We make drain survey equipment and sell it from a catalogue to survey contractors and town drainage departments.
Our cable reel and control desk sell well, but we have no crawler of our own to go with them.

Please design a tethered, wheeled camera crawler for drains.

1. It works in pipes of 300 to 2,000 mm, and turns into them from a chamber 1,000 mm across with the tether leading up.
2. In pipes of 300 to 600 mm the camera can be set within 20 mm of the pipe's axis, from the street, in under 15 s.
3. It looks ahead, square at the wall, and all the way round without unwinding, in full HD with its own light. It also needs a view for reversing.
4. At least 25 m/min; 100 N of pull at the tail up a 10 % slope; 25 mm of silt underneath.
5. Our reel gives isolated 72 V DC at up to 6 A, an RS-485 pair and a video pair. The tether is 120 m long and 7.5 mm across, has two power cores of 1.5 mm², and is rated for 1,500 N.
6. If it dies, it must come back on the tether, whatever it was doing.
7. IP68 under 2 m of water, in sewage and grit. A leak must be reported before it does harm.
8. At most 30 kg with its lowering gear. It is lowered and fetched from the street, and stands a 3 g snatch.
9. It carries our 0.5 kg locating sonde, thread M24 x 1.5, and takes our pair of driven middle wheels, thread M14 x 1.5, for offset joints.
10. Wheels change on site with one spanner.
11. 200 a year, at a factory cost of at most €4,000 without the reel.

We machine and assemble ourselves. Regional suppliers do castings, mouldings, sheet metal, gears, springs, grinding, heat treatment, coatings and circuit boards.

# The design

**What a 300 mm pipe leaves**

The smallest pipe sets the section. I want large wheels for silt and ledges, so I try 160 mm tyres at 252 mm overall width, their tread falling away outward. In a 300 mm pipe the tyre touches 121 mm from the middle, where its radius is down to 63 mm. There the wall lies √(150² − 121²) = 89 mm below the pipe's axis, so the axles run 26 mm below it. The highest hard corner, a lifting hook 80 mm out and 101 mm above the axis, is 129 mm from it and clears by over 20 mm. Tracks would grip silt better, but a flat belt stands on its edge in a round pipe and collects grit.

The hull is a sealed trough, 433 x 124 x 56 mm, with its underside 48 mm up. A narrow electronics box stands on its deck, and the lift's arms fold down beside that box. The camera's axis then lies 92 mm above the floor, 14 mm below the axis of a 300 mm pipe.

**One motor and nine gears a side**

A 10 % slope takes 25 N, rolling perhaps 13 N and the tether 100 N: 138 N, or 5.5 N m a side at a radius of 80 mm. Shaft seals may add 0.6 N m, an estimate. A 90 W gearmotor gives 4 N m at 128 rpm; a 2:1 bevel pair makes that 7.5 N m at 64 rpm, or 32 m/min.

Four motors would shorten the gear train, but each is 133 mm long, and the second pair would take the lift drive's place. So two motors lie side by side in front, and nine spur gears a side, module 1.5 with 25 teeth, join front, middle and rear axles. Eight steps of 37.5 mm give the 300 mm wheelbase, and with an even number of meshes between axles all three turn the same way. The middle axle takes the customer's extra wheels. At the 10.5 N m peak a tooth carries 560 N, about 110 MPa at its root, which suits 42CrMo4; the flank pressure, which usually governs, must yet be calculated. The motors' electromagnetic clutches open without power, so a dead crawler rolls.

Each wheel axle runs in two 6804 bearings, 19 mm apart. A 3 g landing on two wheels puts 380 N on each, and 380 x 52.5/19 = 1,050 N on the outer bearing, under half its static rating.

**Raising the camera, and getting it down again**

A single arm would tip the head by its own angle, so I use a parallelogram with 250 mm arms. At 60° it lifts 217 mm, which puts the camera 26 mm above the axis of a 600 mm pipe, so any height between is available. The links lie only 21 mm apart when folded, and 54 mm at 60°. Folded is the worst place for link forces, and there the carrier rests on rubber buffers.

Carrier, head and sonde weigh some 6 kg by estimate: 15 N m on the arms, and 17 with the arms themselves. A 20 W gearmotor and a 40:1 worm give 30 N m at 6°/s, or 10 s for the full lift. The worm's lead angle of 3.4° holds the height without a brake, provided friction stays above about 0.06. If it creeps under jolts, which a test must show, the motor needs a brake.

A worm that holds is a trap when the crawler is hauled back with its head up. So the worm wheel is squeezed between a cone and a plate by a disc spring, and slips at 40 N m. When the fully raised head catches, 40/0.217 = 185 N at most folds it; lower down it takes more. A release knob would need another seal, and nobody could reach it.

**A head that never unwinds**

The fork rolls on a hollow spindle with a slip ring inside, and the pod tilts ±90° in the fork. Two identical 2 W gearmotors give 0.9 N m for roll and 0.8 N m for tilt, both at 36°/s. A 1 kg pod with its weight 20 mm off axis needs 0.2 N m, and the roll's seal about as much. The tilt wires pass through a hollow trunnion into a loose loop. A horseshoe lamp sits behind the head, more LEDs flank the lens, and a second camera looks back from the rear arch.

**Keeping sewage out**

I fill the housings with dry nitrogen at 0.5 bar over the air. Two metres of water press with 0.2 bar, so a leak goes outward and shows as falling pressure. Hull and head are separate gas spaces, each with its own sensor. I size for 1 bar. The deck, 5 mm thick over a 100 mm span, sees about 30 MPa away from its hatch, and its twenty M3 screws carry 220 N each. The hatch's edge needs its own sum.

All seven wheel, middle and roll shafts use the same 25 x 35 x 6 pressure seal, with a V-ring outside it against grit. On wheel axles and spindle the lips run on a replaceable hardened sleeve. The middle axle has no room for one, so its own track is hardened.

**Making and joining it**

The cost aim and 200 a year decide the housings. Cast hulls, boxes and carriers would each need a pattern or die, then nearly the same machining on sealing faces and bores. I mill them from aluminium 6061, with inside corners of 6.5 mm radius or more for stout cutters. The hull is anodised. Arms, hooks and yoke are laser-cut stainless plate, and shafts and axle housings are turned. Only the tyre needs a mould. Bevel gears, worm wheel, motors, bearings, seals and cameras are bought.

The tether loses 2.8 ohm x 3.8 A, which leaves 61 V at rated load. An isolated 320 W converter turns it into 36 V for 216 W. The tether's plug screws onto a barrel that swivels in a clevis, so the tether can stand up in the chamber. The lift's cable runs along the left upper arm to an angled plug.

Gears and axle units go into the open hull first, then motors, converter, worm, drive board and tail. The deck comes as a unit with box, clutch and lift shaft. Carrier and head follow, then arms, rear arch, guard, hooks and wheels. Each wheel comes off with one M20 nut.

**Check**

- 300 mm pipe: met, 20 mm clear with the yoke off and the recovery sling lying down. Light in 2,000 mm: to be tested.
- Chamber: it fits, 832 mm long with the tail up; turning there is to be tested.
- Camera height: met, 14 mm off axis at worst, in 10 s.
- View: met in movement, endless roll and ±90° tilt, with a full HD camera. Picture at the reel: to be tested.
- Speed: met on the flat, 32 m/min. In a 300 mm pipe the tyre rolls on its 63 mm radius, which gives 25 m/min with nothing to spare; to be tested, with a faster gearhead if it falls short. Pull: torque is met, but the tyres need a grip of 125/245 = 0.51 on wet pipe; to be tested, and a softer tread found if they slip.
- Silt: met, 31 mm under the guard's block.
- Reel: met at rated load, 3.8 A. Peak: missed, as 5.6 A leaves out the lift; with it the converter's full 320 W draw some 6.3 A, so its current limit must be lowered. The tether's potted end at 1,500 N: to be tested.
- Coming back dead: to be tested, with the lift up and also barely raised, where a snag takes more: up to 40/(0.25 x sin 10°) = 920 N at 10°.
- IP68 and leak warning: to be tested under water.
- Mass: 26 kg by estimate, to be weighed.
- Snatch: 370 N a hook gives 22 MPa in the yoke's bar and 8 MPa of direct tension in the hook, whose bending comes on top and isn't calculated yet; a proof lift is to be done. Lowering from the street: missed, as a slack rope can let the yoke slip out of the hooks. Hooking on from the street: to be tested.
- Sonde and middle wheels: both threads fit. The sonde's port opens the head's gas space, which must then be refilled. Both M14 threads are right-handed, so drive tends to unscrew one wheel; both are screwed tight against the axle's shoulder with a drop of medium thread locker. Whether that holds at the 10.5 N m peak is to be tested.
- One-spanner wheels: not shown. Each has one nut, refitted with a fresh drop of thread locker, but with the clutches open nothing holds the wheel against the spanner; a way to lock it must be found.
- Cost: not costed, so the €4,000 isn't shown; parts and hours must be priced before release. Milled housings, stock bevel gears and one seal for seven shafts serve it.

These weak spots stay open. At 832 mm the crawler won't pass level through a 600 mm cover, and must be tipped on its tail sling. If the rope goes slack on the cover's rim, the yoke's bars can slip out of the open hooks and let the crawler drop, so before release each hook needs a keeper that opens from the street. Still to be worked out are its pivot and spring, a line that opens both keepers at once and can't snag in the chamber, and how the yoke's bar pushes past them when hooking on. The model doesn't have these keepers. Tipped, the sling may take the whole snatch, so it and its eyes must first pass a proof lift too: at 3 x 30 kg x 9.81 = 883 N, the heaviest the brief allows, as the crawler is still to be weighed. Turning on the spot at a grip of 0.6 takes up to 0.6 x 245 x 0.15 = 22 N m about the vertical, against some 18 at rated torque and 25 at peak, so it is for short moves. The wheel drivers may reach 138 °C at rated current, an estimate to be tested; chips usually end at 150 °C, so they need a better heat path. The slip clutch depends on its friction, and is set on the bench. A worn seal track on a middle axle costs the whole axle.

design.py (build123d, millimetres) builds the pieces and their assembly, and ends with product, the parts list, where each made piece names the folder of its shop programs. Its other words: bodies: what moves as one, the first standing still; joins: how the copies of a body hold; joints: a tree, each at 0 in the pose drawn; stops: copies that meet at the end of a range; loops: pins that close a linkage; couples: gears, screws, belts and cables; rolls: how it runs on the floor; springs: their two ends; cables: drawn only; order: each copy with the way it comes from, and how far; show: about six seconds of the product at work; along: threaded on before the wire is fixed; yearly: how many are made in a year; spec: the ratings, loads, sizes and flows of such a product; drives: what moves each axis; tools: tool points with their payload; harnesses: wires and cables with their ends, holds and runs, cut to length. Part 1 of 4:

FILE: design.py
"""Tethered four-wheel crawler for the inspection of drains, with a lift, a lamp and a roll-and-tilt camera head."""
import math
from functools import cache

from build123d import *


# ---------------------------------------------------------------- sizes
# x forward, y to the left, z up from the floor; the origin lies under the middle axle.
FORE, AFT, LEFT, RIGHT, UP, DOWN = (1, 0, 0), (-1, 0, 0), (0, 1, 0), (0, -1, 0), (0, 0, 1), (0, 0, -1)
SIDES = (1, -1)
CUT, KEEP = Mode.SUBTRACT, Mode.INTERSECT
C3, C5, C10 = -0.3, -0.5, -1  # chamfers of 0.3, 0.5 and 1 at a corner of an outline
LEAD_IN = 0.4
PITCH = {2: 0.4, 3: 0.5, 4: 0.7, 5: 0.8, 6: 1, 8: 1.25}  # ISO 261 coarse
CLEAR = {2: 2.4, 3: 3.4, 4: 4.5, 5: 5.5, 6: 6.6}  # ISO 273
SINK = {2: 4.5, 3: 6.75, 4: 9, 5: 11.25}  # for ISO 10642 heads
BEARINGS = {"6804": (20, 32, 7, 23.8), "6801": (12, 21, 5, 14.9), "6902": (15, 28, 7, 19.2), "6201": (12, 32, 10, 18.4), "6001": (12, 28, 8, 17.1), "608": (8, 22, 7, 12.5)}
TIGHT, SNUG = 0.01, 0.006  # interference of a bearing in its seat (N7) and on its shaft (k5)
BEARING_SEAT, SLIDING_BORE = BEARINGS["6804"][1] - TIGHT, BEARINGS["6804"][0] + 0.03
GROOVES = {2: (2.7, 1.5), 1.5: (2.2, 1.15)}  # cord: width and depth of its groove
SCREW_SEAL = (6.5, 0.75)  # seat of the O-ring round an M4 screw
GASKET, SEAM = 1, 0.8  # flat gasket of the box cover, free and squeezed
SQUEEZE = (GASKET - SEAM) / 2
DOWEL_D, DOWEL_L, DOWEL_PLAY = 3, 10, 0.02  # ISO 2338 m6: half its length is pressed into a reamed hole, and the mate slides onto the rest
DOWEL_SLOT = (5, 3.06)  # of two dowels far apart, the second stands in a slot, which takes up the scatter of their distance

# shaft seals of the axles and the head's roll
# From the bearing outward: a pressure seal on a hard, plunge-ground track, its retainer, a chamber of grease, and a V-ring that keeps the grit out
TRACK_D, TRACK_L, SEAL_D, SEAL_W, SEAL_GAP = 25, 7, 35, 6, 0.5
SEAL_SEAT, SEAL_ROOM, RING_GROOVE_D, RING_GROOVE_W, RING_T = SEAL_D - TIGHT, 9.5, 36.2, 0.8, 0.65
V_RING_SEAT, V_RING_W, SHIELD_D, SHIELD_T = 39, 7, 56, 1
STUB_D, STUB_RING_W, RETAINER_T = 17, 4.5, 0.5  # on the middle axle

# wheels
WHEEL_R, WHEEL_Y, WHEEL_W, LUGS, BAND_W = 80, 87, 38, 24, 6
AXLE_X, AXLE_Z, HUB_W, RIM_D, AXLE_END_Y, AXLE_RECESS = 150, WHEEL_R, 19, 98, WHEEL_Y + WHEEL_W + 1, 3
RIM_CORE = [(88, 0), (88, 4), (126, 4), (126, 15), (RIM_D, 31), (RIM_D, WHEEL_W)]  # bond face of the tyre
LUG_ROWS = [(BAND_W - 1, 79.9, 12, 69), (15, 79.7, 11.6, 69), (19.5, 78, 11.2, 65), (34, 63, 9.4, 53), (37, 57, 8.6, 50.5)]  # across, top, width, root

# hull and deck
HULL_X0, HULL_X1, HULL_Y, HULL_Z0, HULL_Z1, HULL_R = -246, 187, 62, 48, 104, 2
WALL, FLOOR_Z, SUMP_Z, ROOM_R = 12, 59, 53, 8.5
ROOM_X0, ROOM_X1, ROOM_Y = HULL_X0 + WALL, HULL_X1 - WALL, HULL_Y - WALL
SUMPS = [(-174, -138, -ROOM_Y, ROOM_Y), (-26, 104, -ROOM_Y, ROOM_Y), (128, ROOM_X1, 9, ROOM_Y), (128, ROOM_X1, -ROOM_Y, -9)]
CORD_OUT, GROOVE_W = 2.5, GROOVES[2][0]
DECK_T, DECK_EDGE, DECK_SEAM_Y, CORNER_SCREW_X, CORNER_SCREW_Z = 5, 4.5, 53, 180.5, 98
DECK_Z = HULL_Z1 + DECK_T
DECK_Y = HULL_Y - 0.3  # the deck drops in between the axle housings' flanges and the hook pads, which stand above the hull
DECK_SCREWS = [(x, s * (HULL_Y - DECK_EDGE)) for x in (-230, *((k - 3.5) * 50.5 for k in range(7)), 173) for s in SIDES] + [(HULL_X1 - DECK_EDGE, 0), (HULL_X0 + DECK_EDGE, 0)]
DECK_DOWELS, BOX_DOWELS = [(-202, DECK_EDGE - HULL_Y), (HULL_X1 - DECK_EDGE, 22)], [(-153, 22), (17, -24)]
BUFFERS, BUFFER_D, BUFFER_T = [(165, s * 30) for s in SIDES], 19, 2.1
HATCH_X0, HATCH_X1, HATCH_Y = -140, -48, 18
VALVE_Y, VALVE_Z = -43, 66
SLING_X, SLING_Z, SLING_SEAT, EYE_WASHER_T, EYE_T, TERMINAL_L = -239, 90, 5, 1.6, 5, 48
SLING_Y = HULL_Y + EYE_WASHER_T + EYE_T / 2
CONVERTER_X, CONVERTER, CONVERTER_SCREW = -194, (36, 86, 10), 32

# wheel drives
MODULE, GEAR_TEETH, GEAR_Y, GEAR_W = 1.5, 25, 39, 10
GEAR_STEP, GEAR_D = MODULE * GEAR_TEETH, MODULE * (GEAR_TEETH + 2)
IDLER_XS, PIN_SEAL = [k * GEAR_STEP for k in (3, 2, 1, -1, -2, -3)], 6
AXLE_Y, MID_AXLE_Y, OUTER_BEARING_Y, MID_BEARING_Y, BEVEL_Y, MID_THREAD_Z = 24, 37, 69, 58.5, 27, 47.5
TRACK_Y, MID_TRACK_Y, MID_TRACK_L = OUTER_BEARING_Y + BEARINGS["6804"][2], MID_BEARING_Y + BEARINGS["6804"][2], SEAL_W - 0.3
PORT_D, FLANGE_D, FLANGE_T, FLANGE_BOLT = 38, 58, 6, 17
FLANGE_BOLTS = [(a * FLANGE_BOLT, b * FLANGE_BOLT) for a in SIDES for b in SIDES]
PINION_TEETH, BEVEL_TEETH = 15, 30
MOTOR_X, MOTOR_Y, MOTOR_L, MOTOR_FLANGE_T, PILOT_L, BULKHEAD_T, FOOT_T = 108, 18.5, 133, 3, 2, 16, 6
MOTOR_BOLTS = [(a * 14.5, b * 16.5) for a in SIDES for b in SIDES]
TONGUE_X1, TONGUE_Y, TONGUE_T = 163, 8, 10
BULKHEAD_SCREWS, BULKHEAD_DOWELS = [(130, 0), (149, 0)], [(137, 0), (157, 0)]
SPACER_L, SPACER_THREAD, BOARD_T, FILLER = 6, 4, 1.6, (17, 22)
DRIVE_BOARD_X, DRIVE_BOARD, DRIVE_BOARD_HOLES = -49, (44, 72), [(a * 18, b * 32) for a in SIDES for b in SIDES]
BRIDGES = [(3, 21.5), (3, -21)]  # the wheel drivers on the drive board
CONTROL_BOARD_X, CONTROL_BOARD, CONTROL_BOARD_HOLES = 0, (94, 38), [(a * 42.5, b * 14.5) for a in SIDES for b in SIDES]

# electronics box and rear arch
BOX_X0, BOX_X1, BOX_Y, BOX_Z0, BOX_Z1 = -186, 56, 31, DECK_Z, 160 - SEAM
BAY_X0, BAY_X1, BAY_Y, WAIST_X, WAIST_Y, BOX_LAND = -175, 50, 20, -146, 12, 2.6
BOX_TIES = [((x, s * BAY_Y, 149), (0, -s, 0)) for x in (-128, -68) for s in SIDES]
COVER_Y, COVER_Z, COVER_EDGE, COVER_CROWN, COVER_SEAT = 29, BOX_Z1 + SEAM, 3.5, 8, 4
BOX_SCREWS = [(x, s * 24.5) for x in (-171, -91, -31, 49) for s in SIDES]
BOX_FOOT_SCREWS = [(x, s * 24) for x in (-171, -135, -70, -10, 44) for s in SIDES]
HEAD_Z, CROWN_R = 92, 80  # the arch, the carrier's roof and the lamp share this circle
ARCH_X0, ARCH_X1 = -218, BOX_X0
ARCH_WALL, ARCH_RIM, REAR_COVER_T, WINDOW_D, WINDOW_T, WINDOW_LEDGE = 8, 9, 5, 32, 3, 2
ARCH_SCREWS = [(s * 16, z) for s in SIDES for z in (124, 149)]
WINDOW_SCREWS = [(s * y, z) for s in SIDES for y, z in ((57.5, 113), (58, 141), (22, 165.3), (20, 112.5))]
DUCT_Z, GLAND_Y, GLAND_Z, REAR_CAMERA_Y, REAR_CAMERA_Z, REAR_CAMERA_SCREW, REAR_CAMERA_L = 138, 46.5, 131, -32, 134, 12.5, 21

# lift
ARM_L, LIFT_X, LIFT_Z, LINK_X, LINK_Z, LIFT_RANGE = 250, -102, 124, -152, 145, 60
ARM_Y, ARM_T, LINK_Y, LINK_T, LINK_TOP, SQUARE = 58.7, 8, 32.7, 6, 15, 11
ARM_SCREWS = [(30 + k * 67.5, -6) for k in range(3)]
PIVOT_SEAT, SHOULDER_L, PIN_GROOVE_D, SQUARE_PLAY = 4, 12, 7, 0.08
PIN_X, CROSS_X = LIFT_X + ARM_L, LINK_X + ARM_L
LIFT_SEAL_D, LIFT_SEAL_W, LIFT_SEAL_ROOM = 24, 5, 7.5  # the lift shaft's lip seals in the box
LIFT_GROOVE_D, LIFT_GROOVE_W, LIFT_GROOVE_EDGE, LIFT_RING_T = 24.8, 0.7, 1.5, 0.55  # for a light spiral ring in a bore of 24, which holds each seal against the gas
BLOCK_Y0, BLOCK_Y1, BLOCK_SCREW_X, BLOCK_SCREW_Y, COLLAR = 40, 57, 14, 45, 1.5
ARM_HEEL, LIFT_STOP = 13, LIFT_RANGE + 2  # the lower arms' rear ends meet lugs on the pillow blocks
WORM_TEETH, WORM_D, WORM_X0, WORM_SCREW, WORM_WHEEL_W, WHEEL_PIN_Y = 40, 25, LIFT_X - 33, 15, 14, 13.5
# Slip clutch: a disc spring (5.8 kN as fitted) squeezes the greased worm wheel between a cone and a plate. Its nut is set on the bench to slip at 40 N m,
# and thread-locked. So a snag of 180 N folds the raised lift, and a dead one is pushed down or pulled up by hand
CONE_D, CONE_L, CONE_ANGLE, CLUTCH_WEAR, CLUTCH_THREAD, CLUTCH_Y0, CLUTCH_Y1 = 32, 9, 20, 0.5, 20, -10.5, 18.5
CLUTCH_PLATE_T, CLUTCH_DOWEL_L, CLUTCH_DOWELS = 2, 8, [(0, s * 13) for s in SIDES]
DISC_D, DISC_BORE, DISC_T, DISC_FITTED = 40, 20.4, 2.25, 2.55  # DIN 2093 A 40, 3.15 high when free
WORM_Z, WORM_LEAD = LIFT_Z - (MODULE * WORM_TEETH + WORM_D) / 2, math.pi * MODULE
WORM_FROM, WORM_TO, WORM_FRONT, WORM_ROOT, WORM_TIP, WORM_JOURNAL = 21, 45, 53, WORM_D - 2.5 * MODULE, 1.2, 12 + SNUG
LIFT_MOTOR_X, LIFT_MOTOR_L, LIFT_MOTOR_BOLTS = WORM_X0 - PILOT_L, 95, [(a * 15, b * 15) for a in SIDES for b in SIDES]
TROUGH_Y, TROUGH_FOOT_Y = 19, 23.5
WORM_BRACKET_SCREWS = [(LIFT_X + x, s * TROUGH_FOOT_Y) for x in (-27, 22) for s in SIDES]
WORM_BRACKET_DOWELS = [(LIFT_X + s * 14, s * TROUGH_FOOT_Y) for s in SIDES]
HULL_TIES = {s: ((-206, s * ROOM_Y, 95), (0, -s, 0)) for s in SIDES}
TROUGH_TIES, SUPPLY_TIE = {s: ((LIFT_X - 12, s * TROUGH_Y, 91.5), (0, s, 0)) for s in SIDES}, ((LIFT_X - 2, -TROUGH_Y, 77), RIGHT)
SPRING_WIRE, SPRING_R, SPRING_PITCH, SPRING_Y, SPRING_HOOK, SPRING_TIP_Y, SPRING_FREE = 2.5, 10.5, 3, 21, 25, 44, 75
SPRING_BEND, SPRING_TIP, SPRING_LEG = 5, 5, 17.4

# carrier and lamp
LAMP_X0, LAMP_T, LENS_T = 200, 26, 12
LAMP_X1 = LAMP_X0 + LAMP_T
CARRIER_X0, CARRIER_X1, CARRIER_Y, CARRIER_Z0, CARRIER_SEAM, CARRIER_STEP, CARRIER_Z1 = 115, LAMP_X0, 46, 111, 141, 146, 169
CELL_X0, CELL_Y, CELL_Z0, CELL_Z1 = 126, 28, 122, 160  # room in the carrier
CELL_TIE = (163, -9, CELL_Z0), UP
CELL_VALVE = (14, 126.5)
LUG_Y0, LUG_Y1, LUG_R = 23, BOX_Y, 10
CAP_X, CAP_SQUARE, CAP_FLANGE_T, CAP_SCREWS = 153, 43, 3, [(a * 17, b * 17) for a in SIDES for b in SIDES]
BRACKET_SCREWS = [(-26, -1), (-11, 13)]  # from the arm pin
BLUE_D = 7
SOCKET_Y, SOCKET_Z, ELBOW_L, ELBOW_SPOUT, ELBOW_WAY = -13, 123, 39, 13, (0, 0.8, 0.6)
SOCKET_THREAD, PLUG_THREAD, SOCKET_PITCH, SOCKET_IN, SOCKET_STEP, SOCKET_OUT, SOCKET_NUT_T = 18, 16, 0.75, 9, 4.5, 13, 3
CARRIER_SCREWS = [(s * y, z) for s in SIDES for y, z in ((34, 56), (20, 26.2))]  # about the head's axis
HUB_R, LENS_R0, LENS_R1, LENS_ROUND, LENS_LIP = 46, 47, CROWN_R - 1, 10, 2
WELL_D, WELL_FLOOR, SPINDLE_SCREWS = 75, 5, [(42, a) for a in (18, 162, 235, 305)]
LED_R0, LED_R1, LED_FLOOR, LED_HOLE, WELL_HOLE = 56.5, 70, LAMP_T - 11, 63, 33
MOUTH = [(39, -28), (55, -57)]  # line on which the horseshoe ends
LENS_SCREWS = [(75.5, a) for a in (-6, 42, 90, 138, 186)] + [(51, a) for a in (-20, 53, 127, 200)]  # radius, angle
PAD_T = 0.5
LENS_SEAT, LAMP_BOARD_SCREWS = 5, [(63, a) for a in (-26, 68, 112, 206)]

# head
NECK_X, FORK_X0, FORK_R, THROAT_X, LID_X1, FORK_X1, TILT_X = 231.5, 245, 57, 321, 404, 430, 373
CHEEK_Z0, CHEEK_Z1, LID_Z1, LID_Y, LID_SEAT = 34, 42, 53, 38.2, 45
NOSE_FLOOR = 48
LID_ROOM, LID_ROOF, WIRE_WINDOW = 48.5, 51.2, (265, 290)
LID_SCREWS = [(x, s * 29) for x in (256, 350, 394) for s in SIDES]
FORK_GROOVES, FORK_KNEE, RIB_GAP = [(9, 51), (19, 49), (29, 44)], 300, 5  # lower edge and floor of each groove
FORK_Y, THROAT_BEVEL_X, THROAT_BEVEL_Y = 54, THROAT_X + 3.5, 41  # the bevel is wider along the cheeks than across the throat's back
NECK_X1, NECK_D, NECK_SCREW_X, SLIP_X, CAVE_X1, BREATHER_X = 261, 72, 256.5, 257, 318, 252
ROLL_BEARING_XS, ROLL_GEAR_X, GEAR_ROOM_D, PINION_SLOT, ROLL_FLANGE_T, HEAD_MOTOR_D = (NECK_X + SEAL_ROOM, 270), 254, 46, (17, 8), 5, 17
FINE, SMALL_TEETH, ROLL_TEETH, TILT_TEETH = 0.8, 17, 51, 50  # head gears
PINION_BORE, PINION_FLAT = 3, 1.05  # D bore for the head motors' shafts, and its flat from the axis
ROLL_MOTOR_Y, ROLL_PLATE_X, PLATE_T, HEAD_MOTOR_L, HEAD_MOTOR_BOLT = FINE * (SMALL_TEETH + ROLL_TEETH) / 2, NECK_X1, 2, 54, 5.5
ROLL_SCREWS, TILT_PLATE_SCREW, CHEEK_POCKET = [(a * 20.5, b * 20.5) for a in SIDES for b in SIDES], 15, {1: PLATE_T, -1: 11}
TILT_IDLER_X = TILT_X - FINE * TILT_TEETH
TILT_MOTOR_X = TILT_IDLER_X - FINE * (SMALL_TEETH + TILT_TEETH) / 2
HEAD_BOARD_X, HEAD_BOARD, HEAD_BOARD_T, HEAD_BOARD_HOLES = 322, (54, 39), 1, [(23, 15.5), (23, -15.5), (-13, 16.5), (-13, -16.5)]
POD_R, POD_EDGE_R, POD_BEVEL, POD_Z, POD_X, FRONT_T = 51, 48, 4, 33.5, 23, 21
POD_GROOVES, POD_GROOVE_X, POD_CUTTER_R = [(2.5, 47.5), (12, 46.8), (21.5, 45.5)], 6, 12.5
BEZEL_D, BEZEL_T = 48, 2.5
POD_BACK, POD_FLOOR, POD_WIRE_PADS = -28, -27, (16, -17.5)
POD_TIE, CHEEK_TIE = ((TILT_X - 20, 0, HEAD_Z + POD_FLOOR), UP), ((TILT_X + 16, 0, HEAD_Z - CHEEK_Z1), DOWN)
TRUNNION_THREAD, TRUNNION_NECK, END_FLOAT = 9, 1.8, 0.2
TRUNNION_SEAT = CHEEK_Z1 + END_FLOAT - POD_Z
POD_SCREWS, FRONT_SEAT = [(a * 42, b * 28) for a in SIDES for b in SIDES], 6
CAMERA_TOP, CAMERA_SCREWS, CAMERA_NOSE, POD_BOARD_X, POD_BOARD_SCREW = 18, (-18, 12), 35, POD_X - 3, 36
SPIGOT_L, TANG_W, TANG_L, TANG_PLAY, HOME_MAGNET = 2, 8, 2.5, 0.06, (-37, 8.5)
TANG_Z = CHEEK_Z1 + 5 - POD_Z + SPIGOT_L

# guard, hooks and yoke
GUARD_D, GUARD_Z, GUARD_BEND = 6, 40, 12
GUARD_PATH = [(161, 22), (206, 22), (286, 75), (481, 75)]
GUARD_BLOCK_X0, GUARD_BLOCK_H, GUARD_SCREWS, GUARD_SET_X = 157, 17, [(181, s * 10) for s in SIDES], 174
HOOK_Y, HOOK_T, HOOK_X, HOOK_Z, THROAT_R = 72, 8, 13, 187, 6
HOOK_SCREWS = [(26, 11), (-26, -11)]  # from the middle axle
YOKE_T, YOKE_BAR, YOKE_LEAN, YOKE_EYE = 6, 10, 24, 222

# tail
TAIL_X, TAIL_D, NUT_Z1, LOCK_SCREW_ZS = -328, 40, 97, (66, 78)
EAR_Y0, EAR_Y1, EAR_W, CLEVIS_Y0, CLEVIS_Y1, SWIVEL_D, SWIVEL_THREAD = 8, 16, 26, 16.2, 26.2, 12, 16
CLEVIS_Z0, CLEVIS_Z1, CLEVIS_END, LEAD_Z, CLEVIS_SCREWS = 52, 99, TAIL_X - 17, 66, [(s * 30.7, z) for s in SIDES for z in (58, 93)]
CLEVIS_FLOOR, LEAD_TROUGH, SPANNER_Y, SPANNER_L = AXLE_Z - EAR_W / 2 - 0.1, 10, 18.5, 24
BARREL_Z0, BARREL_FLOOR, BARREL_Z1, COUPLING_Z, COUPLING_THREAD, SPIGOT_D, PLUG_D = 24, 32, 46, 36, 36, 24, 30  # from the swivel
TETHER_D, SLEEVE_D, SLEEVE_L, COIL_R, COIL_WIRE, COIL_PITCH, COIL_TURNS = 7.5, 17, 330, 11, 2, 10, 10
END_PITCH, END_TURNS = 3, 1.5  # the close coils at the spring's top
INSERT_Z, POTTING_Z, GRIP_Z, PLUG_Z1, PLUG_SEAL_Z, NOSE_THREAD, NOSE_TAP, NOSE_COLLAR = 34, 50, 69, 92, 41, 9, 11.5, 4
INSERT_RIM_D, INSERT_RIM_Z, CUP_R = 18, INSERT_Z + 2, 4.5
TERMINAL_WAYS = {-1: UP, 1: AFT}
SLING = [((-243, -61, 174), (0.2, 0.2, 1)), ((-192, -39, 227), (0.8, 0.3, 1)), ((-162, -27, 273), (1, 0.4, 0)), ((-150, -14, 233), (0, 0.4, -1)), ((-165, 21, 181), (-1, 0.4, -0.3)),
         ((-277, 29, 169), (-1, 0.1, -0.5)), ((-308, 54, 105), (0, 0.6, -1))]


# ---------------------------------------------------------------- sketches and features
def plan(z):
    """Sketch plane of (x, y), facing up."""
    return Plane.XY.offset(z)


def flank(y):
    """Sketch plane of (x, z), facing right."""
    return Plane.XZ.offset(-y)


def station(x):
    """Sketch plane of (y, z), facing forward."""
    return Plane.YZ.offset(x)


def aim(at, way=UP, x=None):
    """A place with its z along way."""
    return Plane(at, x_dir=x or (LEFT if abs(way[0]) > 0.9 else FORE), z_dir=way).location


def polar(radius, angle):
    return radius * math.cos(math.radians(angle)), radius * math.sin(math.radians(angle))


def mirrored(points):
    """A half outline, completed about its first coordinate's zero."""
    return points + [(-p[0], *p[1:]) for p in reversed(points) if p[0]]


def outline(points):
    """A face through corners (u, v); a third number rounds the corner or, if negative, chamfers it."""
    if sum(a[0] * b[1] - a[1] * b[0] for a, b in zip(points, points[1:] + points[:1])) < 0:
        points = points[::-1]
    corners = []
    for before, here, after in zip(points[-1:] + points, points, points[1:] + points[:1]):
        p, size = Vector(*here[:2]), here[2] if len(here) > 2 else 0
        a, b = (Vector(*before[:2]) - p).normalized(), (Vector(*after[:2]) - p).normalized()
        half = math.radians(a.get_angle(b)) / 2
        back = size / math.tan(half) if size > 0 else -size
        middle = [p + (a + b).normalized() * (size / math.sin(half) - size)] if size > 0 else []
        corners.append([p + a * back, *middle, p + b * back] if size else [p])
    edges = []
    for corner, following in zip(corners, corners[1:] + corners[:1]):
        if len(corner) > 1:
            edges.append(Edge.make_three_point_arc(*corner) if len(corner) == 3 else Edge.make_line(*corner))
        if (following[0] - corner[-1]).length > 1e-6:
            edges.append(Edge.make_line(corner[-1], following[0]))
    return Face(Wire(edges))


def patch(u0, u1, v0, v1, r=0):
    return outline([(u0, v0, r), (u1, v0, r), (u1, v1, r), (u0, v1, r)])


def turned(profile, place=Location()):
    """Revolves a closed profile of (diameter, z, corner) about the z of place."""
    section = place * (Plane.XZ * outline([(p[0] / 2, *p[1:]) for p in profile]))
    revolve(section, Axis.Z.located(place))


def drill_size(d, depth, pitch, ream):
    """Diameter and depth of the drilled hole: two pitches deeper than a tap, 1 deeper than a reamer."""
    return (d - pitch, depth + 2 * pitch) if pitch else (round(d - 0.2, 1), depth + 1) if ream else (d, depth)


def holes(points, way, d, depth, tap=False, pitch=None, ream=False, sink=0, recess=None, flat=False, lead=0):
    """Drilled, tapped or reamed holes; recess: (diameter, depth) of a counterbore; lead: width of a 30 degree lead-in under it."""
    pitch = (pitch or PITCH[d]) if tap else 0
    core, end = drill_size(d, depth, pitch, ream)
    mouth = [(sink / 2, 0), (d / 2, (sink - d) / 2)] if sink else [(recess[0] / 2, 0), (recess[0] / 2, recess[1]), (d / 2 + lead, recess[1])] if recess else [(d / 2, 0)]
    mouth += [(d / 2, recess[1] + lead * math.sqrt(3))] if lead else []
    pilot = [(core / 2, depth), (core / 2, end)] if core < d else []
    point = 0 if flat else core / 2 * math.tan(math.radians(20))
    drill = Solid.revolve(Plane.XZ * outline([(0, 0), *mouth, (d / 2, depth), *pilot, (0, end + point)]), 360, Axis.Z)
    add([aim(p, way) * drill for p in points], mode=CUT)


def dowel_holes(points, z, way, depth=DOWEL_L / 2, play=0):
    holes([(x, y, z) for x, y in points], way, DOWEL_D + play, depth, ream=True)


def slot_between(dowels):
    """A slot round the second dowel that points at the first."""
    (x0, y0), (x1, y1) = dowels
    return Pos(x1, y1) * Rot(0, 0, math.degrees(math.atan2(y1 - y0, x1 - x0))) * card(DOWEL_SLOT, DOWEL_SLOT[1] / 2)


def dowel_slot(dowels, z, way, depth):
    extrude(plan(z) * slot_between(dowels), depth, dir=way, mode=CUT)


def face_in(plane):
    """The largest face of the piece at hand that lies in plane."""
    return max((f for f in faces().filter_by(plane) if abs(plane.to_local_coords(f.center()).Z) < 0.001), key=lambda f: f.area)


def break_edge(plane, size):
    """A chamfer round the outside of the face that lies in plane."""
    chamfer(face_in(plane).outer_wire().edges(), size)


def seats(points, way, d, depth, lead=LEAD_IN):
    """Bored seats with a flat floor and a lead-in chamfer."""
    mouth = [(d / 2 + lead, 0), (d / 2, lead)] if lead else [(d / 2, 0)]
    bore = Solid.revolve(Plane.XZ * outline([(0, 0), *mouth, (d / 2, depth), (0, depth)]), 360, Axis.Z)
    add([aim(p, way) * bore for p in points], mode=CUT)


def bore_groove(mouth, way, d, edge, width):
    """A groove for a retaining ring, which begins edge behind the mouth of its bore."""
    add(aim(mouth, way) * Pos(0, 0, edge) * Solid.make_cylinder(d / 2, width), mode=CUT)


def ring_groove(plane, centre, d0, d1, depth):
    """A face groove for an O-ring, sunk against the plane's normal."""
    ring = Face(Wire.make_circle(d1 / 2), [Wire.make_circle(d0 / 2)])
    extrude(plane * (Pos(*centre) * ring), -depth, mode=CUT)


def cord_groove(plane, line, cord=1.5):
    """A face groove along the edge of the sketch line, sunk against the plane's normal; the faces beside it close metal to metal."""
    width, depth = GROOVES[cord]
    inner, outer = sorted((line.outer_wire().offset_2d(s * width / 2) for s in SIDES), key=lambda w: w.length)
    extrude(plane * Face(outer, [inner]), depth, dir=-plane.z_dir, mode=CUT)


def seam(start, end, way, depth):
    """A 90 degree groove from start to end, sunk along way: the joint line of a cover that is made in one with its piece"""
    run = Vector(end) - Vector(start)
    extrude(Plane(start, x_dir=way, z_dir=run) * outline([(0, -depth), (depth, 0), (0, depth)]), run.length, mode=CUT)


def flank_points(module, count, backlash):
    """Radius and half angle of a 20 degree involute tooth at its root, at the foot, middle and end of its flank."""
    pitch_r, angle = module * count / 2, math.radians(20)
    base, root, tip = pitch_r * math.cos(angle), pitch_r - 1.25 * module, pitch_r + module
    involute = lambda a: math.tan(a) - a
    half = lambda r: math.degrees((math.pi * module / 2 - backlash) / (2 * pitch_r) + involute(angle) - involute(math.acos(min(base / r, 1))))
    foot = max(base, root + 0.1 * module)
    return [(r, half(r)) for r in (root, foot, (2 * foot + tip) / 3, tip)]


def tooth_gap(module, count, backlash):
    """Outline of the gap beside the tooth that points along x."""
    points = flank_points(module, count, backlash)
    one, other = ([Vector(*polar(r, 180 / count + s * (180 / count - a))) for r, a in points + [(points[-1][0] + 0.3, points[-1][1])]] for s in (-1, 1))
    edges = [Edge.make_line(one[0], other[0]), Edge.make_line(one[4], other[4])]
    for p in (one, other):
        edges += [Edge.make_line(p[0], p[1]), Edge.make_three_point_arc(*p[1:4]), Edge.make_line(p[3], p[4])]
    return Wire(edges)


def teeth(module, count, z0, z1, backlash):
    """Cuts the gaps of an involute gear into a blank."""
    gap = Solid.extrude(Pos(0, 0, z0) * Face(tooth_gap(module, count, backlash)), (0, 0, z1 - z0))
    add([Rot(0, 0, k * 360 / count) * gap for k in range(count)], mode=CUT)


def keyway(width, reach, z0, z1):
    """A DIN 6885 keyway through a hub, toward x."""
    extrude(plan(z0) * patch(0, reach, -width / 2, width / 2), z1 - z0, mode=CUT)


def square_hole(size, length):
    """A broached square about z."""
    extrude(patch(-size / 2, size / 2, -size / 2, size / 2), length, mode=CUT)


def d_hole(d, flat, length):
    """A broached bore about z, with a flat toward x."""
    extrude(Face(Wire.make_circle(d / 2)) & patch(-d, flat, -d, d), length, dir=UP, mode=CUT)


def key_slot(width, z0, z1):
    half = (width - 0.03) / 2
    return patch(-half, half, z0, z1, half)


def key_seat(width, floor, z0, z1):
    """A DIN 6885 seat, P9, for a round-ended key, on the x side of a shaft."""
    extrude(station(floor) * key_slot(width, z0, z1), 10, mode=CUT)


def pierce(points, d):
    """Round holes in the sketch at hand."""
    with Locations(*points):
        Circle(d / 2, mode=CUT)


def wire_along(path, d):
    sweep(Plane(path @ 0, z_dir=path % 0) * Face(Wire.make_circle(d / 2)), path)


# ---------------------------------------------------------------- hull
def deck_line():
    return patch(ROOM_X0 - CORD_OUT, ROOM_X1 + CORD_OUT, -ROOM_Y - CORD_OUT, ROOM_Y + CORD_OUT, ROOM_R + CORD_OUT)


def make_hull():
    with BuildPart() as hull:
        extrude(plan(HULL_Z0) * patch(HULL_X0, HULL_X1, -HULL_Y, HULL_Y, HULL_R), HULL_Z1 - HULL_Z0)
        extrude(plan(FLOOR_Z) * patch(ROOM_X0, ROOM_X1, -ROOM_Y, ROOM_Y, ROOM_R), HULL_Z1 - FLOOR_Z, mode=CUT)
        for sump in SUMPS:
            extrude(plan(SUMP_Z) * patch(*sump, ROOM_R), FLOOR_Z - SUMP_Z, mode=CUT)
        cord_groove(plan(HULL_Z1), deck_line(), 2)
        for s in SIDES:
            y, inward = s * HULL_Y, (0, -s, 0)
            seats([(x, y, AXLE_Z) for x in (-AXLE_X, 0, AXLE_X)], inward, PORT_D, WALL + 0.5, lead=0.8)
            holes([(x, y, AXLE_Z) for x in IDLER_XS], inward, 10, WALL + 1, ream=True, recess=(13, 2), lead=0.6)
            holes([(x + u, y, AXLE_Z + v) for x in (-AXLE_X, AXLE_X) for u, v in FLANGE_BOLTS], inward, 4, 7.5, tap=True)
            holes([(u, y, AXLE_Z + v) for u, v in HOOK_SCREWS], inward, 6, 8.5, tap=True, flat=True)
            seats([(SLING_X, y, SLING_Z)], inward, 8, SLING_SEAT)  # the shoulder, not the thread, takes the sling's pull
            holes([(SLING_X, y, SLING_Z)], inward, 6, SLING_SEAT + 10.5, tap=True)
            holes([(CORNER_SCREW_X, y, CORNER_SCREW_Z)], inward, 5, 9.5, tap=True)  # for accessories
        holes([(x, y, HULL_Z1) for x, y in DECK_SCREWS], DOWN, 3, 6.5, tap=True)
        holes([(x, y, FLOOR_Z) for x, y in BULKHEAD_SCREWS + WORM_BRACKET_SCREWS], DOWN, 4, 7.5, tap=True)
        holes([(DRIVE_BOARD_X + x, y, FLOOR_Z) for x, y in DRIVE_BOARD_HOLES] + [(CONVERTER_X, s * CONVERTER_SCREW, FLOOR_Z) for s in SIDES], DOWN, 3, 7, tap=True)
        dowel_holes(BULKHEAD_DOWELS + WORM_BRACKET_DOWELS, FLOOR_Z, DOWN)
        dowel_holes(DECK_DOWELS, HULL_Z1, DOWN)
        holes([(x, y, HULL_Z0) for x, y in GUARD_SCREWS], UP, 5, 10.5, tap=True)
        holes([(HULL_X0, 0, LEAD_Z)], FORE, 12, WALL + 3, tap=True, pitch=1.5)
        holes([(HULL_X0, y, z) for y, z in CLEVIS_SCREWS], FORE, 4, 7.5, tap=True)
        holes([(HULL_X0, VALVE_Y, VALVE_Z)], FORE, 8, WALL + 5, tap=True)
    return hull.part


def make_deck():
    with BuildPart() as deck:
        with BuildSketch():
            add(patch(HULL_X0, HULL_X1, -DECK_Y, DECK_Y, HULL_R))
            add(patch(HATCH_X0, HATCH_X1, -HATCH_Y, HATCH_Y, 6), mode=CUT)
        extrude(amount=DECK_T)
        break_edge(plan(DECK_T), 0.5)
        for s in SIDES:
            seam((HULL_X0, s * DECK_SEAM_Y, DECK_T), (HULL_X1, s * DECK_SEAM_Y, DECK_T), DOWN, 0.3)
        dowel_holes(DECK_DOWELS[:1], DECK_T, DOWN, DECK_T + 1, DOWEL_PLAY)
        dowel_slot(DECK_DOWELS, DECK_T, DOWN, DECK_T + 0.4)
        dowel_holes(BOX_DOWELS, DECK_T, DOWN, DECK_T + 1)
        holes([(x, y, DECK_T) for x, y in DECK_SCREWS], DOWN, CLEAR[3], DECK_T + 0.2, sink=SINK[3])
        blocks = [(LIFT_X + a * BLOCK_SCREW_X, s * BLOCK_SCREW_Y) for a in SIDES for s in SIDES]
        holes([(x, y, 0) for x, y in BOX_FOOT_SCREWS + blocks], UP, CLEAR[4], DECK_T + 0.1, sink=SINK[4])
        holes([(CONTROL_BOARD_X + x, y, DECK_T) for x, y in CONTROL_BOARD_HOLES], DOWN, 3, DECK_T + 1, tap=True)
    return deck.part


def bay():
    """Narrow at the back, where thick walls take the pivots of the upper arms"""
    side = [(BAY_X0, WAIST_Y, 6.5), (WAIST_X, WAIST_Y, 4), (WAIST_X + BAY_Y - WAIST_Y, BAY_Y, 6.5), (BAY_X1, BAY_Y, 6.5)]
    return outline(side + [(x, -y, r) for x, y, r in reversed(side)])


def box_line():
    return patch(BOX_X0 + BOX_LAND, BOX_X1 - BOX_LAND, BOX_LAND - BOX_Y, BOX_Y - BOX_LAND, 5)


def make_box():
    with BuildPart() as box:
        with BuildSketch(plan(BOX_Z0)):
            add(outline([(BOX_X0, -BOX_Y), (BOX_X1, -BOX_Y, 6), (BOX_X1, BOX_Y, 6), (BOX_X0, BOX_Y)]))
            add(bay(), mode=CUT)
        extrude(amount=BOX_Z1 - BOX_Z0)
        break_edge(plan(BOX_Z1), 0.8)
        dowel_holes(BOX_DOWELS[:1], BOX_Z0, UP, DOWEL_L / 2 + 1, DOWEL_PLAY)
        dowel_slot(BOX_DOWELS, BOX_Z0, UP, DOWEL_L / 2 + 1)
        cord_groove(Plane(aim((0, 0, BOX_Z0), DOWN)), box_line())
        holes([(x, y, BOX_Z1) for x, y in BOX_SCREWS], DOWN, 4, 9, tap=True)
        holes([(x, y, BOX_Z0) for x, y in BOX_FOOT_SCREWS], UP, 4, 9, tap=True)
        for s in SIDES:
            inward = (0, -s, 0)
            holes([(LIFT_X, s * BOX_Y, LIFT_Z)], inward, 18, BOX_Y - BAY_Y + 1, ream=True)
            seats([(LIFT_X, s * BOX_Y, LIFT_Z)], inward, LIFT_SEAL_D - TIGHT, LIFT_SEAL_ROOM)  # lip seal of the lift shaft
            bore_groove((LIFT_X, s * BOX_Y, LIFT_Z), inward, LIFT_GROOVE_D, LIFT_GROOVE_EDGE, LIFT_GROOVE_W)
            holes([(LINK_X, s * BOX_Y, LINK_Z)], inward, 6, 14.5, tap=True, flat=True)
            seats([(LINK_X, s * BOX_Y, LINK_Z)], inward, 8, PIVOT_SEAT)  # the shoulder, not the thread, takes the arm's pull
        holes([(BOX_X0, 0, DUCT_Z)], FORE, 16, BAY_X0 - BOX_X0 + 1)
        holes([(BOX_X0, y, z) for y, z in ARCH_SCREWS], FORE, 4, 7.1, tap=True)
    return box.part


def cover_plan():
    return outline([(BOX_X0 + 0.5, -COVER_Y, 2), (BOX_X1 - 1, -COVER_Y, 5), (BOX_X1 - 1, COVER_Y, 5), (BOX_X0 + 0.5, COVER_Y, 2)])


def make_box_cover():
    with BuildPart() as cover:
        with BuildSketch(station(BOX_X0)):
            with BuildLine():
                Polyline((-COVER_Y, COVER_EDGE), (-COVER_Y, 0), (COVER_Y, 0), (COVER_Y, COVER_EDGE))
                ThreePointArc((COVER_Y, COVER_EDGE), (0, COVER_CROWN), (-COVER_Y, COVER_EDGE))
            make_face()
        extrude(amount=BOX_X1 - BOX_X0)
        extrude(cover_plan(), COVER_CROWN + 1, mode=KEEP)
        holes([(x, y, COVER_CROWN) for x, y in BOX_SCREWS], DOWN, CLEAR[4], COVER_CROWN + 0.5, recess=(8, COVER_CROWN - COVER_SEAT))
    return cover.part


def make_cover_gasket():
    with BuildPart() as gasket:
        with BuildSketch():
            add(cover_plan())
            add(bay(), mode=CUT)
            pierce(BOX_SCREWS, CLEAR[4])
        extrude(amount=GASKET)
    return gasket.part


@cache
def arch_section(inset=0, r=3):
    with BuildSketch() as section:
        with Locations((0, HEAD_Z)):
            Circle(CROWN_R - inset)
        add(patch(inset - HULL_Y, HULL_Y - inset, BOX_Z0 + inset, HEAD_Z + CROWN_R + 1), mode=KEEP)
        fillet(section.vertices(), r)
    return section.sketch.face()


def window_line():
    return arch_section(ARCH_RIM - 2, 8.5)


def arch_line():
    """The seal between arch and box goes round the duct and all four screws"""
    return patch(-23, 23, 117, 155, 7)


def make_rear_arch():
    back = ARCH_X1 - ARCH_WALL
    with BuildPart() as arch:
        extrude(station(ARCH_X0) * arch_section(), ARCH_X1 - ARCH_X0)
        for x in (ARCH_X0, ARCH_X1):
            break_edge(station(x), 1)
        extrude(station(ARCH_X0) * arch_section(ARCH_RIM, 6.5), back - ARCH_X0, mode=CUT)  # room for the reversing camera
        cord_groove(Plane(aim((ARCH_X0, 0, 0), AFT, RIGHT)), window_line())
        cord_groove(station(ARCH_X1), arch_line())
        holes([(ARCH_X1, 0, DUCT_Z)], AFT, 16, ARCH_WALL + 1)
        holes([(back, y, z) for y, z in ARCH_SCREWS], FORE, CLEAR[4], ARCH_WALL + 0.5, recess=(8, 2))
        holes([(ARCH_X1, GLAND_Y, GLAND_Z)], AFT, 12, ARCH_WALL + 3, tap=True, pitch=1.5)
        holes([(ARCH_X0, y, z) for y, z in WINDOW_SCREWS], FORE, 3, 8, tap=True)
        holes([(back, REAR_CAMERA_Y, REAR_CAMERA_Z + s * REAR_CAMERA_SCREW) for s in SIDES], FORE, 3, 5, tap=True)
    return arch.part


def make_rear_cover():
    """z runs forward; the glass is bonded in from inside, so the gas presses it onto its ledge"""
    with BuildPart() as cover:
        extrude(arch_section(), REAR_COVER_T)
        break_edge(plan(0), 0.5)
        seats([(REAR_CAMERA_Y, REAR_CAMERA_Z, REAR_COVER_T)], DOWN, WINDOW_D + 0.2, WINDOW_T, lead=0.2)
        seats([(REAR_CAMERA_Y, REAR_CAMERA_Z, 0)], UP, WINDOW_D - 2 * WINDOW_LEDGE, REAR_COVER_T - WINDOW_T + 0.5, lead=1)
        holes([(y, z, REAR_COVER_T) for y, z in WINDOW_SCREWS], DOWN, CLEAR[3], REAR_COVER_T + 0.3)
    return cover.part


# ---------------------------------------------------------------- wheels and their drive
def make_rim():
    with BuildPart() as rim:
        turned([(20, 0, C5), *RIM_CORE, (RIM_D - 6, WHEEL_W), (RIM_D - 9, WHEEL_W - 4), (52, HUB_W), (20, HUB_W, C5)])
        keyway(6, 12.8, 0, HUB_W)
    return rim.part


def make_tyre():
    rows = [plan(z) * outline([(root, -w / 2), (top, -w / 2 + 0.5, 3.2), (top, w / 2 - 0.5, 3.2), (root, w / 2)]) for z, top, w, root in LUG_ROWS]
    lug = Solid.make_loft([row.outer_wire() for row in rows], True)
    with BuildPart() as tyre:
        turned([*RIM_CORE, (107, WHEEL_W, 2), (144, 16, 4), (145, BAND_W), (2 * WHEEL_R, BAND_W), (2 * WHEEL_R, 0, 1.5)])
        with PolarLocations(0, LUGS):
            add(lug)
    return tyre.part


def clip_groove(d, root, z, width):
    """Profile points of a groove that ends at z."""
    return [(d, z - width), (root, z - width), (root, z), (d, z)]


def track_start(z):
    """Profile points from a bearing's inner ring at z up the ramp that leads the seal's lips onto their track."""
    return [(TRACK_D - 2, z), (TRACK_D, z + 1.8)]


def seal_nose(z, s):
    """Profile points from behind the V-ring, over its seat and down the seal's bore to the bearing's face at z; s is the way out"""
    back = SEAL_GAP + SEAL_W
    points = [(V_RING_SEAT, SEAL_ROOM + SEAL_GAP - V_RING_W), (V_RING_SEAT, SEAL_ROOM, C5), (SEAL_SEAT, SEAL_ROOM, C3),
              *reversed(clip_groove(SEAL_SEAT, RING_GROOVE_D, back + RING_GROOVE_W, RING_GROOVE_W)), (SEAL_SEAT, SEAL_GAP), (BEARING_SEAT, SEAL_GAP, C3)]
    return [(d, z + s * out, *corner) for d, out, *corner in points]


def make_seal_sleeve():
    """The seals' track on wheel axles and spindle. Retaining compound holds and seals its F7 bore; a worn one is warmed and drawn off"""
    with BuildPart() as sleeve:
        turned([(SLIDING_BORE, 0, C3), *track_start(0), (TRACK_D, TRACK_L, C3), (SLIDING_BORE, TRACK_L, C3)])
    return sleeve.part


def make_grit_shield():
    """Clamped between the axle's collar and the rim; the V-ring's lip runs on it"""
    return ring(20.2, SHIELD_D, SHIELD_T)


def make_seal_retainer():
    """The hook holds it on the middle axle's seal; the V-ring's lip runs on it"""
    return ring(STUB_D + 1, SEAL_D - 0.3, RETAINER_T)


def make_axle():
    step, collar, seat = ROOM_Y - AXLE_Y, TRACK_Y + TRACK_L - AXLE_Y, WHEEL_Y - AXLE_Y
    end = AXLE_END_Y - AXLE_Y
    with BuildPart() as axle:
        turned([(0, 0), (14.98, 0, C5), *clip_groove(14.98, 14.3, BEVEL_Y - AXLE_Y, 1.1), (14.98, step), (20 + SNUG, step, C5), (20 + SNUG, collar), (30, collar), (30, seat - SHIELD_T, C3),
                (19.98, seat - SHIELD_T), (19.98, seat + HUB_W - 3), (17.8, seat + HUB_W - 3), (17.8, seat + HUB_W), (20, seat + HUB_W), (20, end, C10), (11, end, C5), (11, end - AXLE_RECESS), (0, end - AXLE_RECESS)])
        key_seat(5, 4.5, 5, 25)
        key_seat(6, 6.5, seat + 2, seat + 14)
        holes([(0, 0, end - AXLE_RECESS)], DOWN, 5, 9.5, tap=True)  # for accessories
    return axle.part


def make_middle_axle():
    """There is no room for a sleeve: its own track is hardened."""
    step, collar = ROOM_Y - MID_AXLE_Y, MID_TRACK_Y - MID_AXLE_Y
    with BuildPart() as axle:
        turned([(0, 0), (14.98, 0, C3), *clip_groove(14.98, 14.3, GEAR_Y - MID_AXLE_Y, 1.1), (14.98, step), (20 + SNUG, step, C5), (20 + SNUG, collar), *track_start(collar), (TRACK_D, collar + MID_TRACK_L, C3),
                (STUB_D, collar + MID_TRACK_L, 0.6), (STUB_D, 45, C5), (11.8, 45), (11.8, MID_THREAD_Z), (14, MID_THREAD_Z), (14, 57, C10), (0, 57)])
        key_seat(5, 4.5, 3.5, 11.5)
    return axle.part


def make_axle_housing():
    outer, nose = OUTER_BEARING_Y - ROOM_Y, seal_nose(TRACK_Y - ROOM_Y, 1)
    with BuildPart() as housing:
        turned([(BEARING_SEAT, 0, C3), (PORT_D - 0.04, 0, C10), *clip_groove(PORT_D - 0.04, 35, 10.5, GROOVE_W), (PORT_D - 0.04, WALL), (FLANGE_D, WALL, C3), (FLANGE_D, WALL + FLANGE_T, C10),
                (40, WALL + FLANGE_T), (40, nose[0][1]), *nose, (BEARING_SEAT, outer), (28, outer), (28, 7), (BEARING_SEAT, 7)])
        holes([(u, v, WALL + FLANGE_T) for u, v in FLANGE_BOLTS], DOWN, CLEAR[4], FLANGE_T + 1)
    return housing.part


def make_hook_pad():
    """Spaces the hook off the hull, and holds the middle axle's bearings."""
    top = HOOK_Y - ROOM_Y
    with BuildPart() as pad:
        extrude(plan(WALL) * patch(-42, 42, -26, 26, -8), top - WALL)
        with BuildSketch():
            Circle((PORT_D - 0.04) / 2)
        extrude(amount=WALL)
        ring_groove(Plane((0, 0, WALL), z_dir=DOWN), (0, 0), 41.8, 46.2, 1.1)
        seats([(0, 0, top)], DOWN, 28, top - 6, lead=0)
        seats([(0, 0, top)], DOWN, SEAL_SEAT, HOOK_Y - MID_TRACK_Y)
        seats([(0, 0, MID_TRACK_Y - ROOM_Y)], DOWN, BEARING_SEAT, MID_TRACK_Y - MID_BEARING_Y, lead=0.3)
        seats([(0, 0, 0)], UP, BEARING_SEAT, 7)
        holes([(u, s * v, top) for u, v in HOOK_SCREWS for s in SIDES], DOWN, CLEAR[6], top - WALL + 0.5)
    return pad.part


def make_axle_gear():
    with BuildPart() as gear:
        turned([(15, 0, C3), (GEAR_D, 0, C3), (GEAR_D, GEAR_W, C3), (23, GEAR_W), (23, GEAR_W + 1), (15, GEAR_W + 1, C5)])
        teeth(MODULE, GEAR_TEETH, 0, GEAR_W, 0.1)
        keyway(5, 9.8, 0, GEAR_W + 1)
    return gear.part


def make_idler_gear():
    with BuildPart() as gear:
        turned([(18, 0, C3), (GEAR_D, 0, C3), (GEAR_D, GEAR_W, C3), (22 - TIGHT, GEAR_W, C5), (22 - TIGHT, 2), (18, 2)])
        teeth(MODULE, GEAR_TEETH, 0, GEAR_W, 0.1)
    return gear.part

def make_idler_pin():
    """z runs inward from the hull's side."""
    end = HULL_Y - GEAR_Y
    with BuildPart() as pin:
        turned([(0, 0), (12.8, 0, C3), (12.8, 2), (10.03, 2), *clip_groove(10.03, 7.7, PIN_SEAL + 1.1, 2.2), (10.03, end - 9, C3),
                (8 + SNUG, end - 9), *clip_groove(8 + SNUG, 7.6, end - 1.1, 0.9), (8 + SNUG, end, C3), (0, end)])
    return pin.part


def make_axle_spacer():
    with BuildPart() as spacer:
        turned([(15.1, 0, C3), (24, 0, C3), (24, GEAR_Y - BEVEL_Y, C3), (15.1, GEAR_Y - BEVEL_Y, C3)])
        keyway(5, 9.8, 0, GEAR_Y - BEVEL_Y)
    return spacer.part


def make_motor_bulkhead():
    """Each bore holds the two bearings of a bevel pinion and, behind them, the pilot of its motor"""
    face = MOTOR_X + BULKHEAD_T
    with BuildPart() as bulkhead:
        extrude(plan(FLOOR_Z) * patch(MOTOR_X, face, -38, 38), 41)
        extrude(plan(FLOOR_Z) * patch(face, TONGUE_X1, -TONGUE_Y, TONGUE_Y), TONGUE_T)
        seats([(MOTOR_X, s * MOTOR_Y, AXLE_Z) for s in SIDES], FORE, BEARINGS["6902"][1] - TIGHT, BULKHEAD_T + 0.5)
        holes([(MOTOR_X, s * MOTOR_Y + u, AXLE_Z + v) for s in SIDES for u, v in MOTOR_BOLTS], FORE, 3, 8, tap=True)
        holes([(x, y, FLOOR_Z) for x, y in BULKHEAD_SCREWS], UP, CLEAR[4], TONGUE_T + 0.5)
        dowel_holes(BULKHEAD_DOWELS, FLOOR_Z, UP, TONGUE_T + 1, DOWEL_PLAY)
    return bulkhead.part


# ---------------------------------------------------------------- lift
def make_worm_bracket():
    """A trough, filled with worm-gear grease, with a bearing seat at each end"""
    back, front, base = WORM_X0 + BEARINGS["6201"][2], WORM_X0 + WORM_FRONT, FLOOR_Z + FOOT_T
    end, low, high = front + 10, WORM_Z + 16.5, WORM_Z + 19
    with BuildPart() as bracket:
        extrude(plan(FLOOR_Z) * patch(LIFT_MOTOR_X, end, -28, 28), FOOT_T)
        extrude(flank(TROUGH_Y) * outline([(LIFT_MOTOR_X, base), (end, base), (end, low), (back - 1, low), (back - 1, high), (LIFT_MOTOR_X, high)]), 2 * TROUGH_Y)
        extrude(plan(base) * patch(back, front, -16.5, 16.5, 6.5), high - base, mode=CUT)
        seats([(LIFT_MOTOR_X, 0, WORM_Z)], FORE, BEARINGS["6201"][1] - TIGHT, back + 6.5 - LIFT_MOTOR_X)
        seats([(front - 6, 0, WORM_Z)], FORE, 30, 6, lead=0)
        seats([(front, 0, WORM_Z)], FORE, BEARINGS["6001"][1] - TIGHT, 8)
        seats([(front + 8, 0, WORM_Z)], FORE, 22, 0.5, lead=0)  # clear of the inner ring
        holes([(LIFT_MOTOR_X, u, WORM_Z + v) for u, v in LIFT_MOTOR_BOLTS], FORE, 3, 8, tap=True)
        holes([(x, y, FLOOR_Z) for x, y in WORM_BRACKET_SCREWS], UP, CLEAR[4], FOOT_T + 0.5)
        dowel_holes(WORM_BRACKET_DOWELS, FLOOR_Z, UP, FOOT_T + 1, DOWEL_PLAY)
    return bracket.part


def make_worm():
    tip, middle = WORM_D + 2 * MODULE, (WORM_FROM + WORM_TO) / 2
    wide = WORM_TIP / 2 + ((tip - WORM_ROOT) / 2 + 0.2) * math.tan(math.radians(20))
    section = Plane.XZ * outline([(WORM_ROOT / 2, -WORM_TIP / 2), (tip / 2 + 0.2, -wide), (tip / 2 + 0.2, wide), (WORM_ROOT / 2, WORM_TIP / 2)])
    groove = Solid.sweep(section, Wire([Edge.make_helix(WORM_LEAD, WORM_LEAD, WORM_D / 2)]), is_frenet=True)
    with BuildPart() as worm:
        turned([(6, 0, C3), (WORM_JOURNAL, 0, C5), (WORM_JOURNAL, 10), (16, 10), (16, WORM_FROM, 1), (tip, WORM_FROM, -2), (tip, WORM_TO, -2), (16, WORM_TO, 1), (16, WORM_FRONT),
                (WORM_JOURNAL, WORM_FRONT), (WORM_JOURNAL, WORM_FRONT + 8, C5), (0, WORM_FRONT + 8), (0, 20), (6, 20)])
        for k in range(-3, 3):
            add(Pos(0, 0, middle + k * WORM_LEAD) * groove, mode=CUT)
        holes([(8, 0, WORM_SCREW)], AFT, 4, 7.5, tap=True)
    return worm.part


def clutch_cone(z):
    """The profile point of the clutch's cone at z from the worm wheel's middle."""
    return CONE_D + 2 * z * math.tan(math.radians(CONE_ANGLE)), z


def make_clutch_hub():
    """Pinned to the lift shaft; its cone centres the worm wheel, is driven by it, and ends short of the plate to leave room for wear"""
    wide, end = clutch_cone(CONE_L + CLUTCH_WEAR)
    with BuildPart() as hub:
        turned([(15, CLUTCH_Y0, C3), (CLUTCH_THREAD, CLUTCH_Y0, C5), (CLUTCH_THREAD, CLUTCH_WEAR), clutch_cone(CLUTCH_WEAR), (wide, end), (wide, end + 1, C3),
                (28, end + 1), (28, CLUTCH_Y1, C5), (15, CLUTCH_Y1, C5)])
        dowel_holes(CLUTCH_DOWELS, CLUTCH_WEAR, UP, CLUTCH_DOWEL_L - CLUTCH_PLATE_T - CLUTCH_WEAR)
        holes([(14, 0, WHEEL_PIN_Y)], AFT, 5, 29, ream=True)
    return hub.part


def make_clutch_plate():
    """Slides on two dowels of the hub, so that a slipping wheel can't turn spring and nut"""
    with BuildPart() as plate:
        with BuildSketch():
            Circle(DISC_D / 2 + 0.5)
            Circle(DISC_BORE / 2, mode=CUT)
        extrude(amount=CLUTCH_PLATE_T)
        holes([(u, v, CLUTCH_PLATE_T) for u, v in CLUTCH_DOWELS], DOWN, DOWEL_D + 0.1, CLUTCH_PLATE_T + 0.5)
    return plate.part


def make_lift_shaft():
    """A taper behind each square leads it through the lips of the seals."""
    end = ARM_Y + ARM_T - 0.6
    half = [(14.96, ARM_Y - 1.5), (14, ARM_Y), (14, end), (0, end)]
    with BuildPart() as shaft:
        turned([(d, -z) for d, z in reversed(half)] + half)
        for s in SIDES:
            with BuildSketch(plan(s * ARM_Y)):
                Circle(9)
                Rectangle(SQUARE - SQUARE_PLAY, SQUARE - SQUARE_PLAY, mode=CUT)
            extrude(amount=s * ARM_T, mode=CUT)
            break_edge(plan(s * end), 0.6)
            holes([(0, 0, s * end)], (0, 0, -s), 5, 10.5, tap=True)
        holes([(7.5, 0, WHEEL_PIN_Y)], AFT, 5, 16, ream=True)
    return shaft.part


def pillow_block(s):
    """z runs outward on side s, and x backward on the left; the lug behind the arm is the lift's upper stop"""
    foot, back, thick = DECK_Z - LIFT_Z, -20, BLOCK_Y1 - BLOCK_Y0
    heel = [Vector(-ARM_HEEL, v).rotate(Axis.Z, LIFT_STOP) for v in (5, 12)]
    lug = [(heel[0].X, foot), *((p.X, p.Y) for p in heel), (back, heel[1].Y), (back, foot)]
    with BuildPart() as block:
        extrude(outline([(-s * u, v) for u, v in ((19, foot), (19, 3), (9, 13), (-9, 13), (back, 2), (back, foot))]), thick)
        extrude(plan(thick) * outline([(-s * u, v) for u, v in lug]), HULL_Y + 1 - BLOCK_Y1)
        seats([(0, 0, thick)], DOWN, 18, thick + 0.5)
        holes([(a * BLOCK_SCREW_X, foot, BLOCK_SCREW_Y - BLOCK_Y0) for a in SIDES], LEFT, 4, 9, tap=True, recess=SCREW_SEAL)
    return block.part


def make_left_pillow_block():
    return pillow_block(1)


def make_right_pillow_block():
    return pillow_block(-1)


def bush(bore, outside, collar, length):
    """Pressing closes the bore by 0.03: it is reamed to size again in its seat."""
    with BuildPart() as part:
        turned([(bore, -COLLAR, C3), (collar, -COLLAR, C3), (collar, 0), (outside + 0.04, 0), (outside + 0.04, length, C3), (bore, length)])
    return part.part


def make_shaft_bush():
    return bush(15, 18, 24, 14)


def make_pivot_bush():
    return bush(8, 10, 16, LINK_T)


def make_lower_arm():
    with BuildPart() as arm:
        with BuildSketch():
            add(outline([(-ARM_HEEL, -13, 12), (ARM_L + 14, -13, 12), (ARM_L + 14, 14, 14), (-ARM_HEEL, 14, 3)]))
        extrude(amount=ARM_T)
        for z in (0, ARM_T):
            break_edge(plan(z), 0.6)
        square_hole(SQUARE, ARM_T)
        holes([(ARM_L, 0, ARM_T)], DOWN, 10, ARM_T + 1, ream=True)
        holes([(u, v, ARM_T) for u, v in ARM_SCREWS], DOWN, 5, ARM_T + 2, tap=True)  # for accessories
    return arm.part


def make_upper_arm():
    with BuildPart() as arm:
        extrude(outline([(-15, -15, 14), (14, -15, 12), (28, -3, 10), (203, -3, 6), (212, -12, 6), (ARM_L + 12, -12, 11), (ARM_L + 12, 11, 6),
                         (ARM_L - 12, 11, 4), (ARM_L - 18, LINK_TOP, 4), (-15, LINK_TOP, 14)]), LINK_T)
        holes([(x, 0, LINK_T) for x in (0, ARM_L)], DOWN, 10, LINK_T + 1, ream=True)
    return arm.part


def make_arm_pin():
    """z runs inward from under the head; a set screw stands in its groove."""
    length, screw = ARM_Y + ARM_T - CARRIER_Y, ARM_Y + ARM_T + 0.2 - (CARRIER_Y + BLOCK_Y1) / 2
    with BuildPart() as pin:
        turned([(0, -3.5), (22, -3.5, C10), (22, 0), (7.97, 0), *clip_groove(7.97, PIN_GROOVE_D, screw + 2.2, 4.4), (7.97, length, C5), (0, length)])
    return pin.part


def make_cross_pin():
    end = LINK_Y + LINK_T + 0.2
    with BuildPart() as pin:
        turned([(0, -end), (7.96, -end), (7.96, end), (0, end)])
        for s in SIDES:
            holes([(0, 0, s * end)], (0, 0, -s), 4, 12.5, tap=True)
    return pin.part


def make_spring_arbor():
    with BuildPart() as arbor:
        with BuildSketch():
            Circle(8)
        extrude(amount=LUG_Y0 - 0.2, both=True)
        holes([(0, 0, LUG_Y0 - 0.2)], DOWN, 8.2, 2 * LUG_Y0)
    return arbor.part


def spring_layout():
    """About the cross pin, seen from the right: where the hook lies on the arm, the leg's heading, and the angles at which the coil starts and ends."""
    hook = Vector(-SPRING_HOOK, 0, LINK_TOP + SPRING_WIRE / 2)
    start = math.degrees(math.atan2(hook.Z, hook.X) + math.acos(SPRING_R / hook.length))
    x, z = polar(SPRING_R, start)
    leg = Vector(x, 0, z) - hook
    return hook, leg.normalized(), start, 7 * 360 - 20
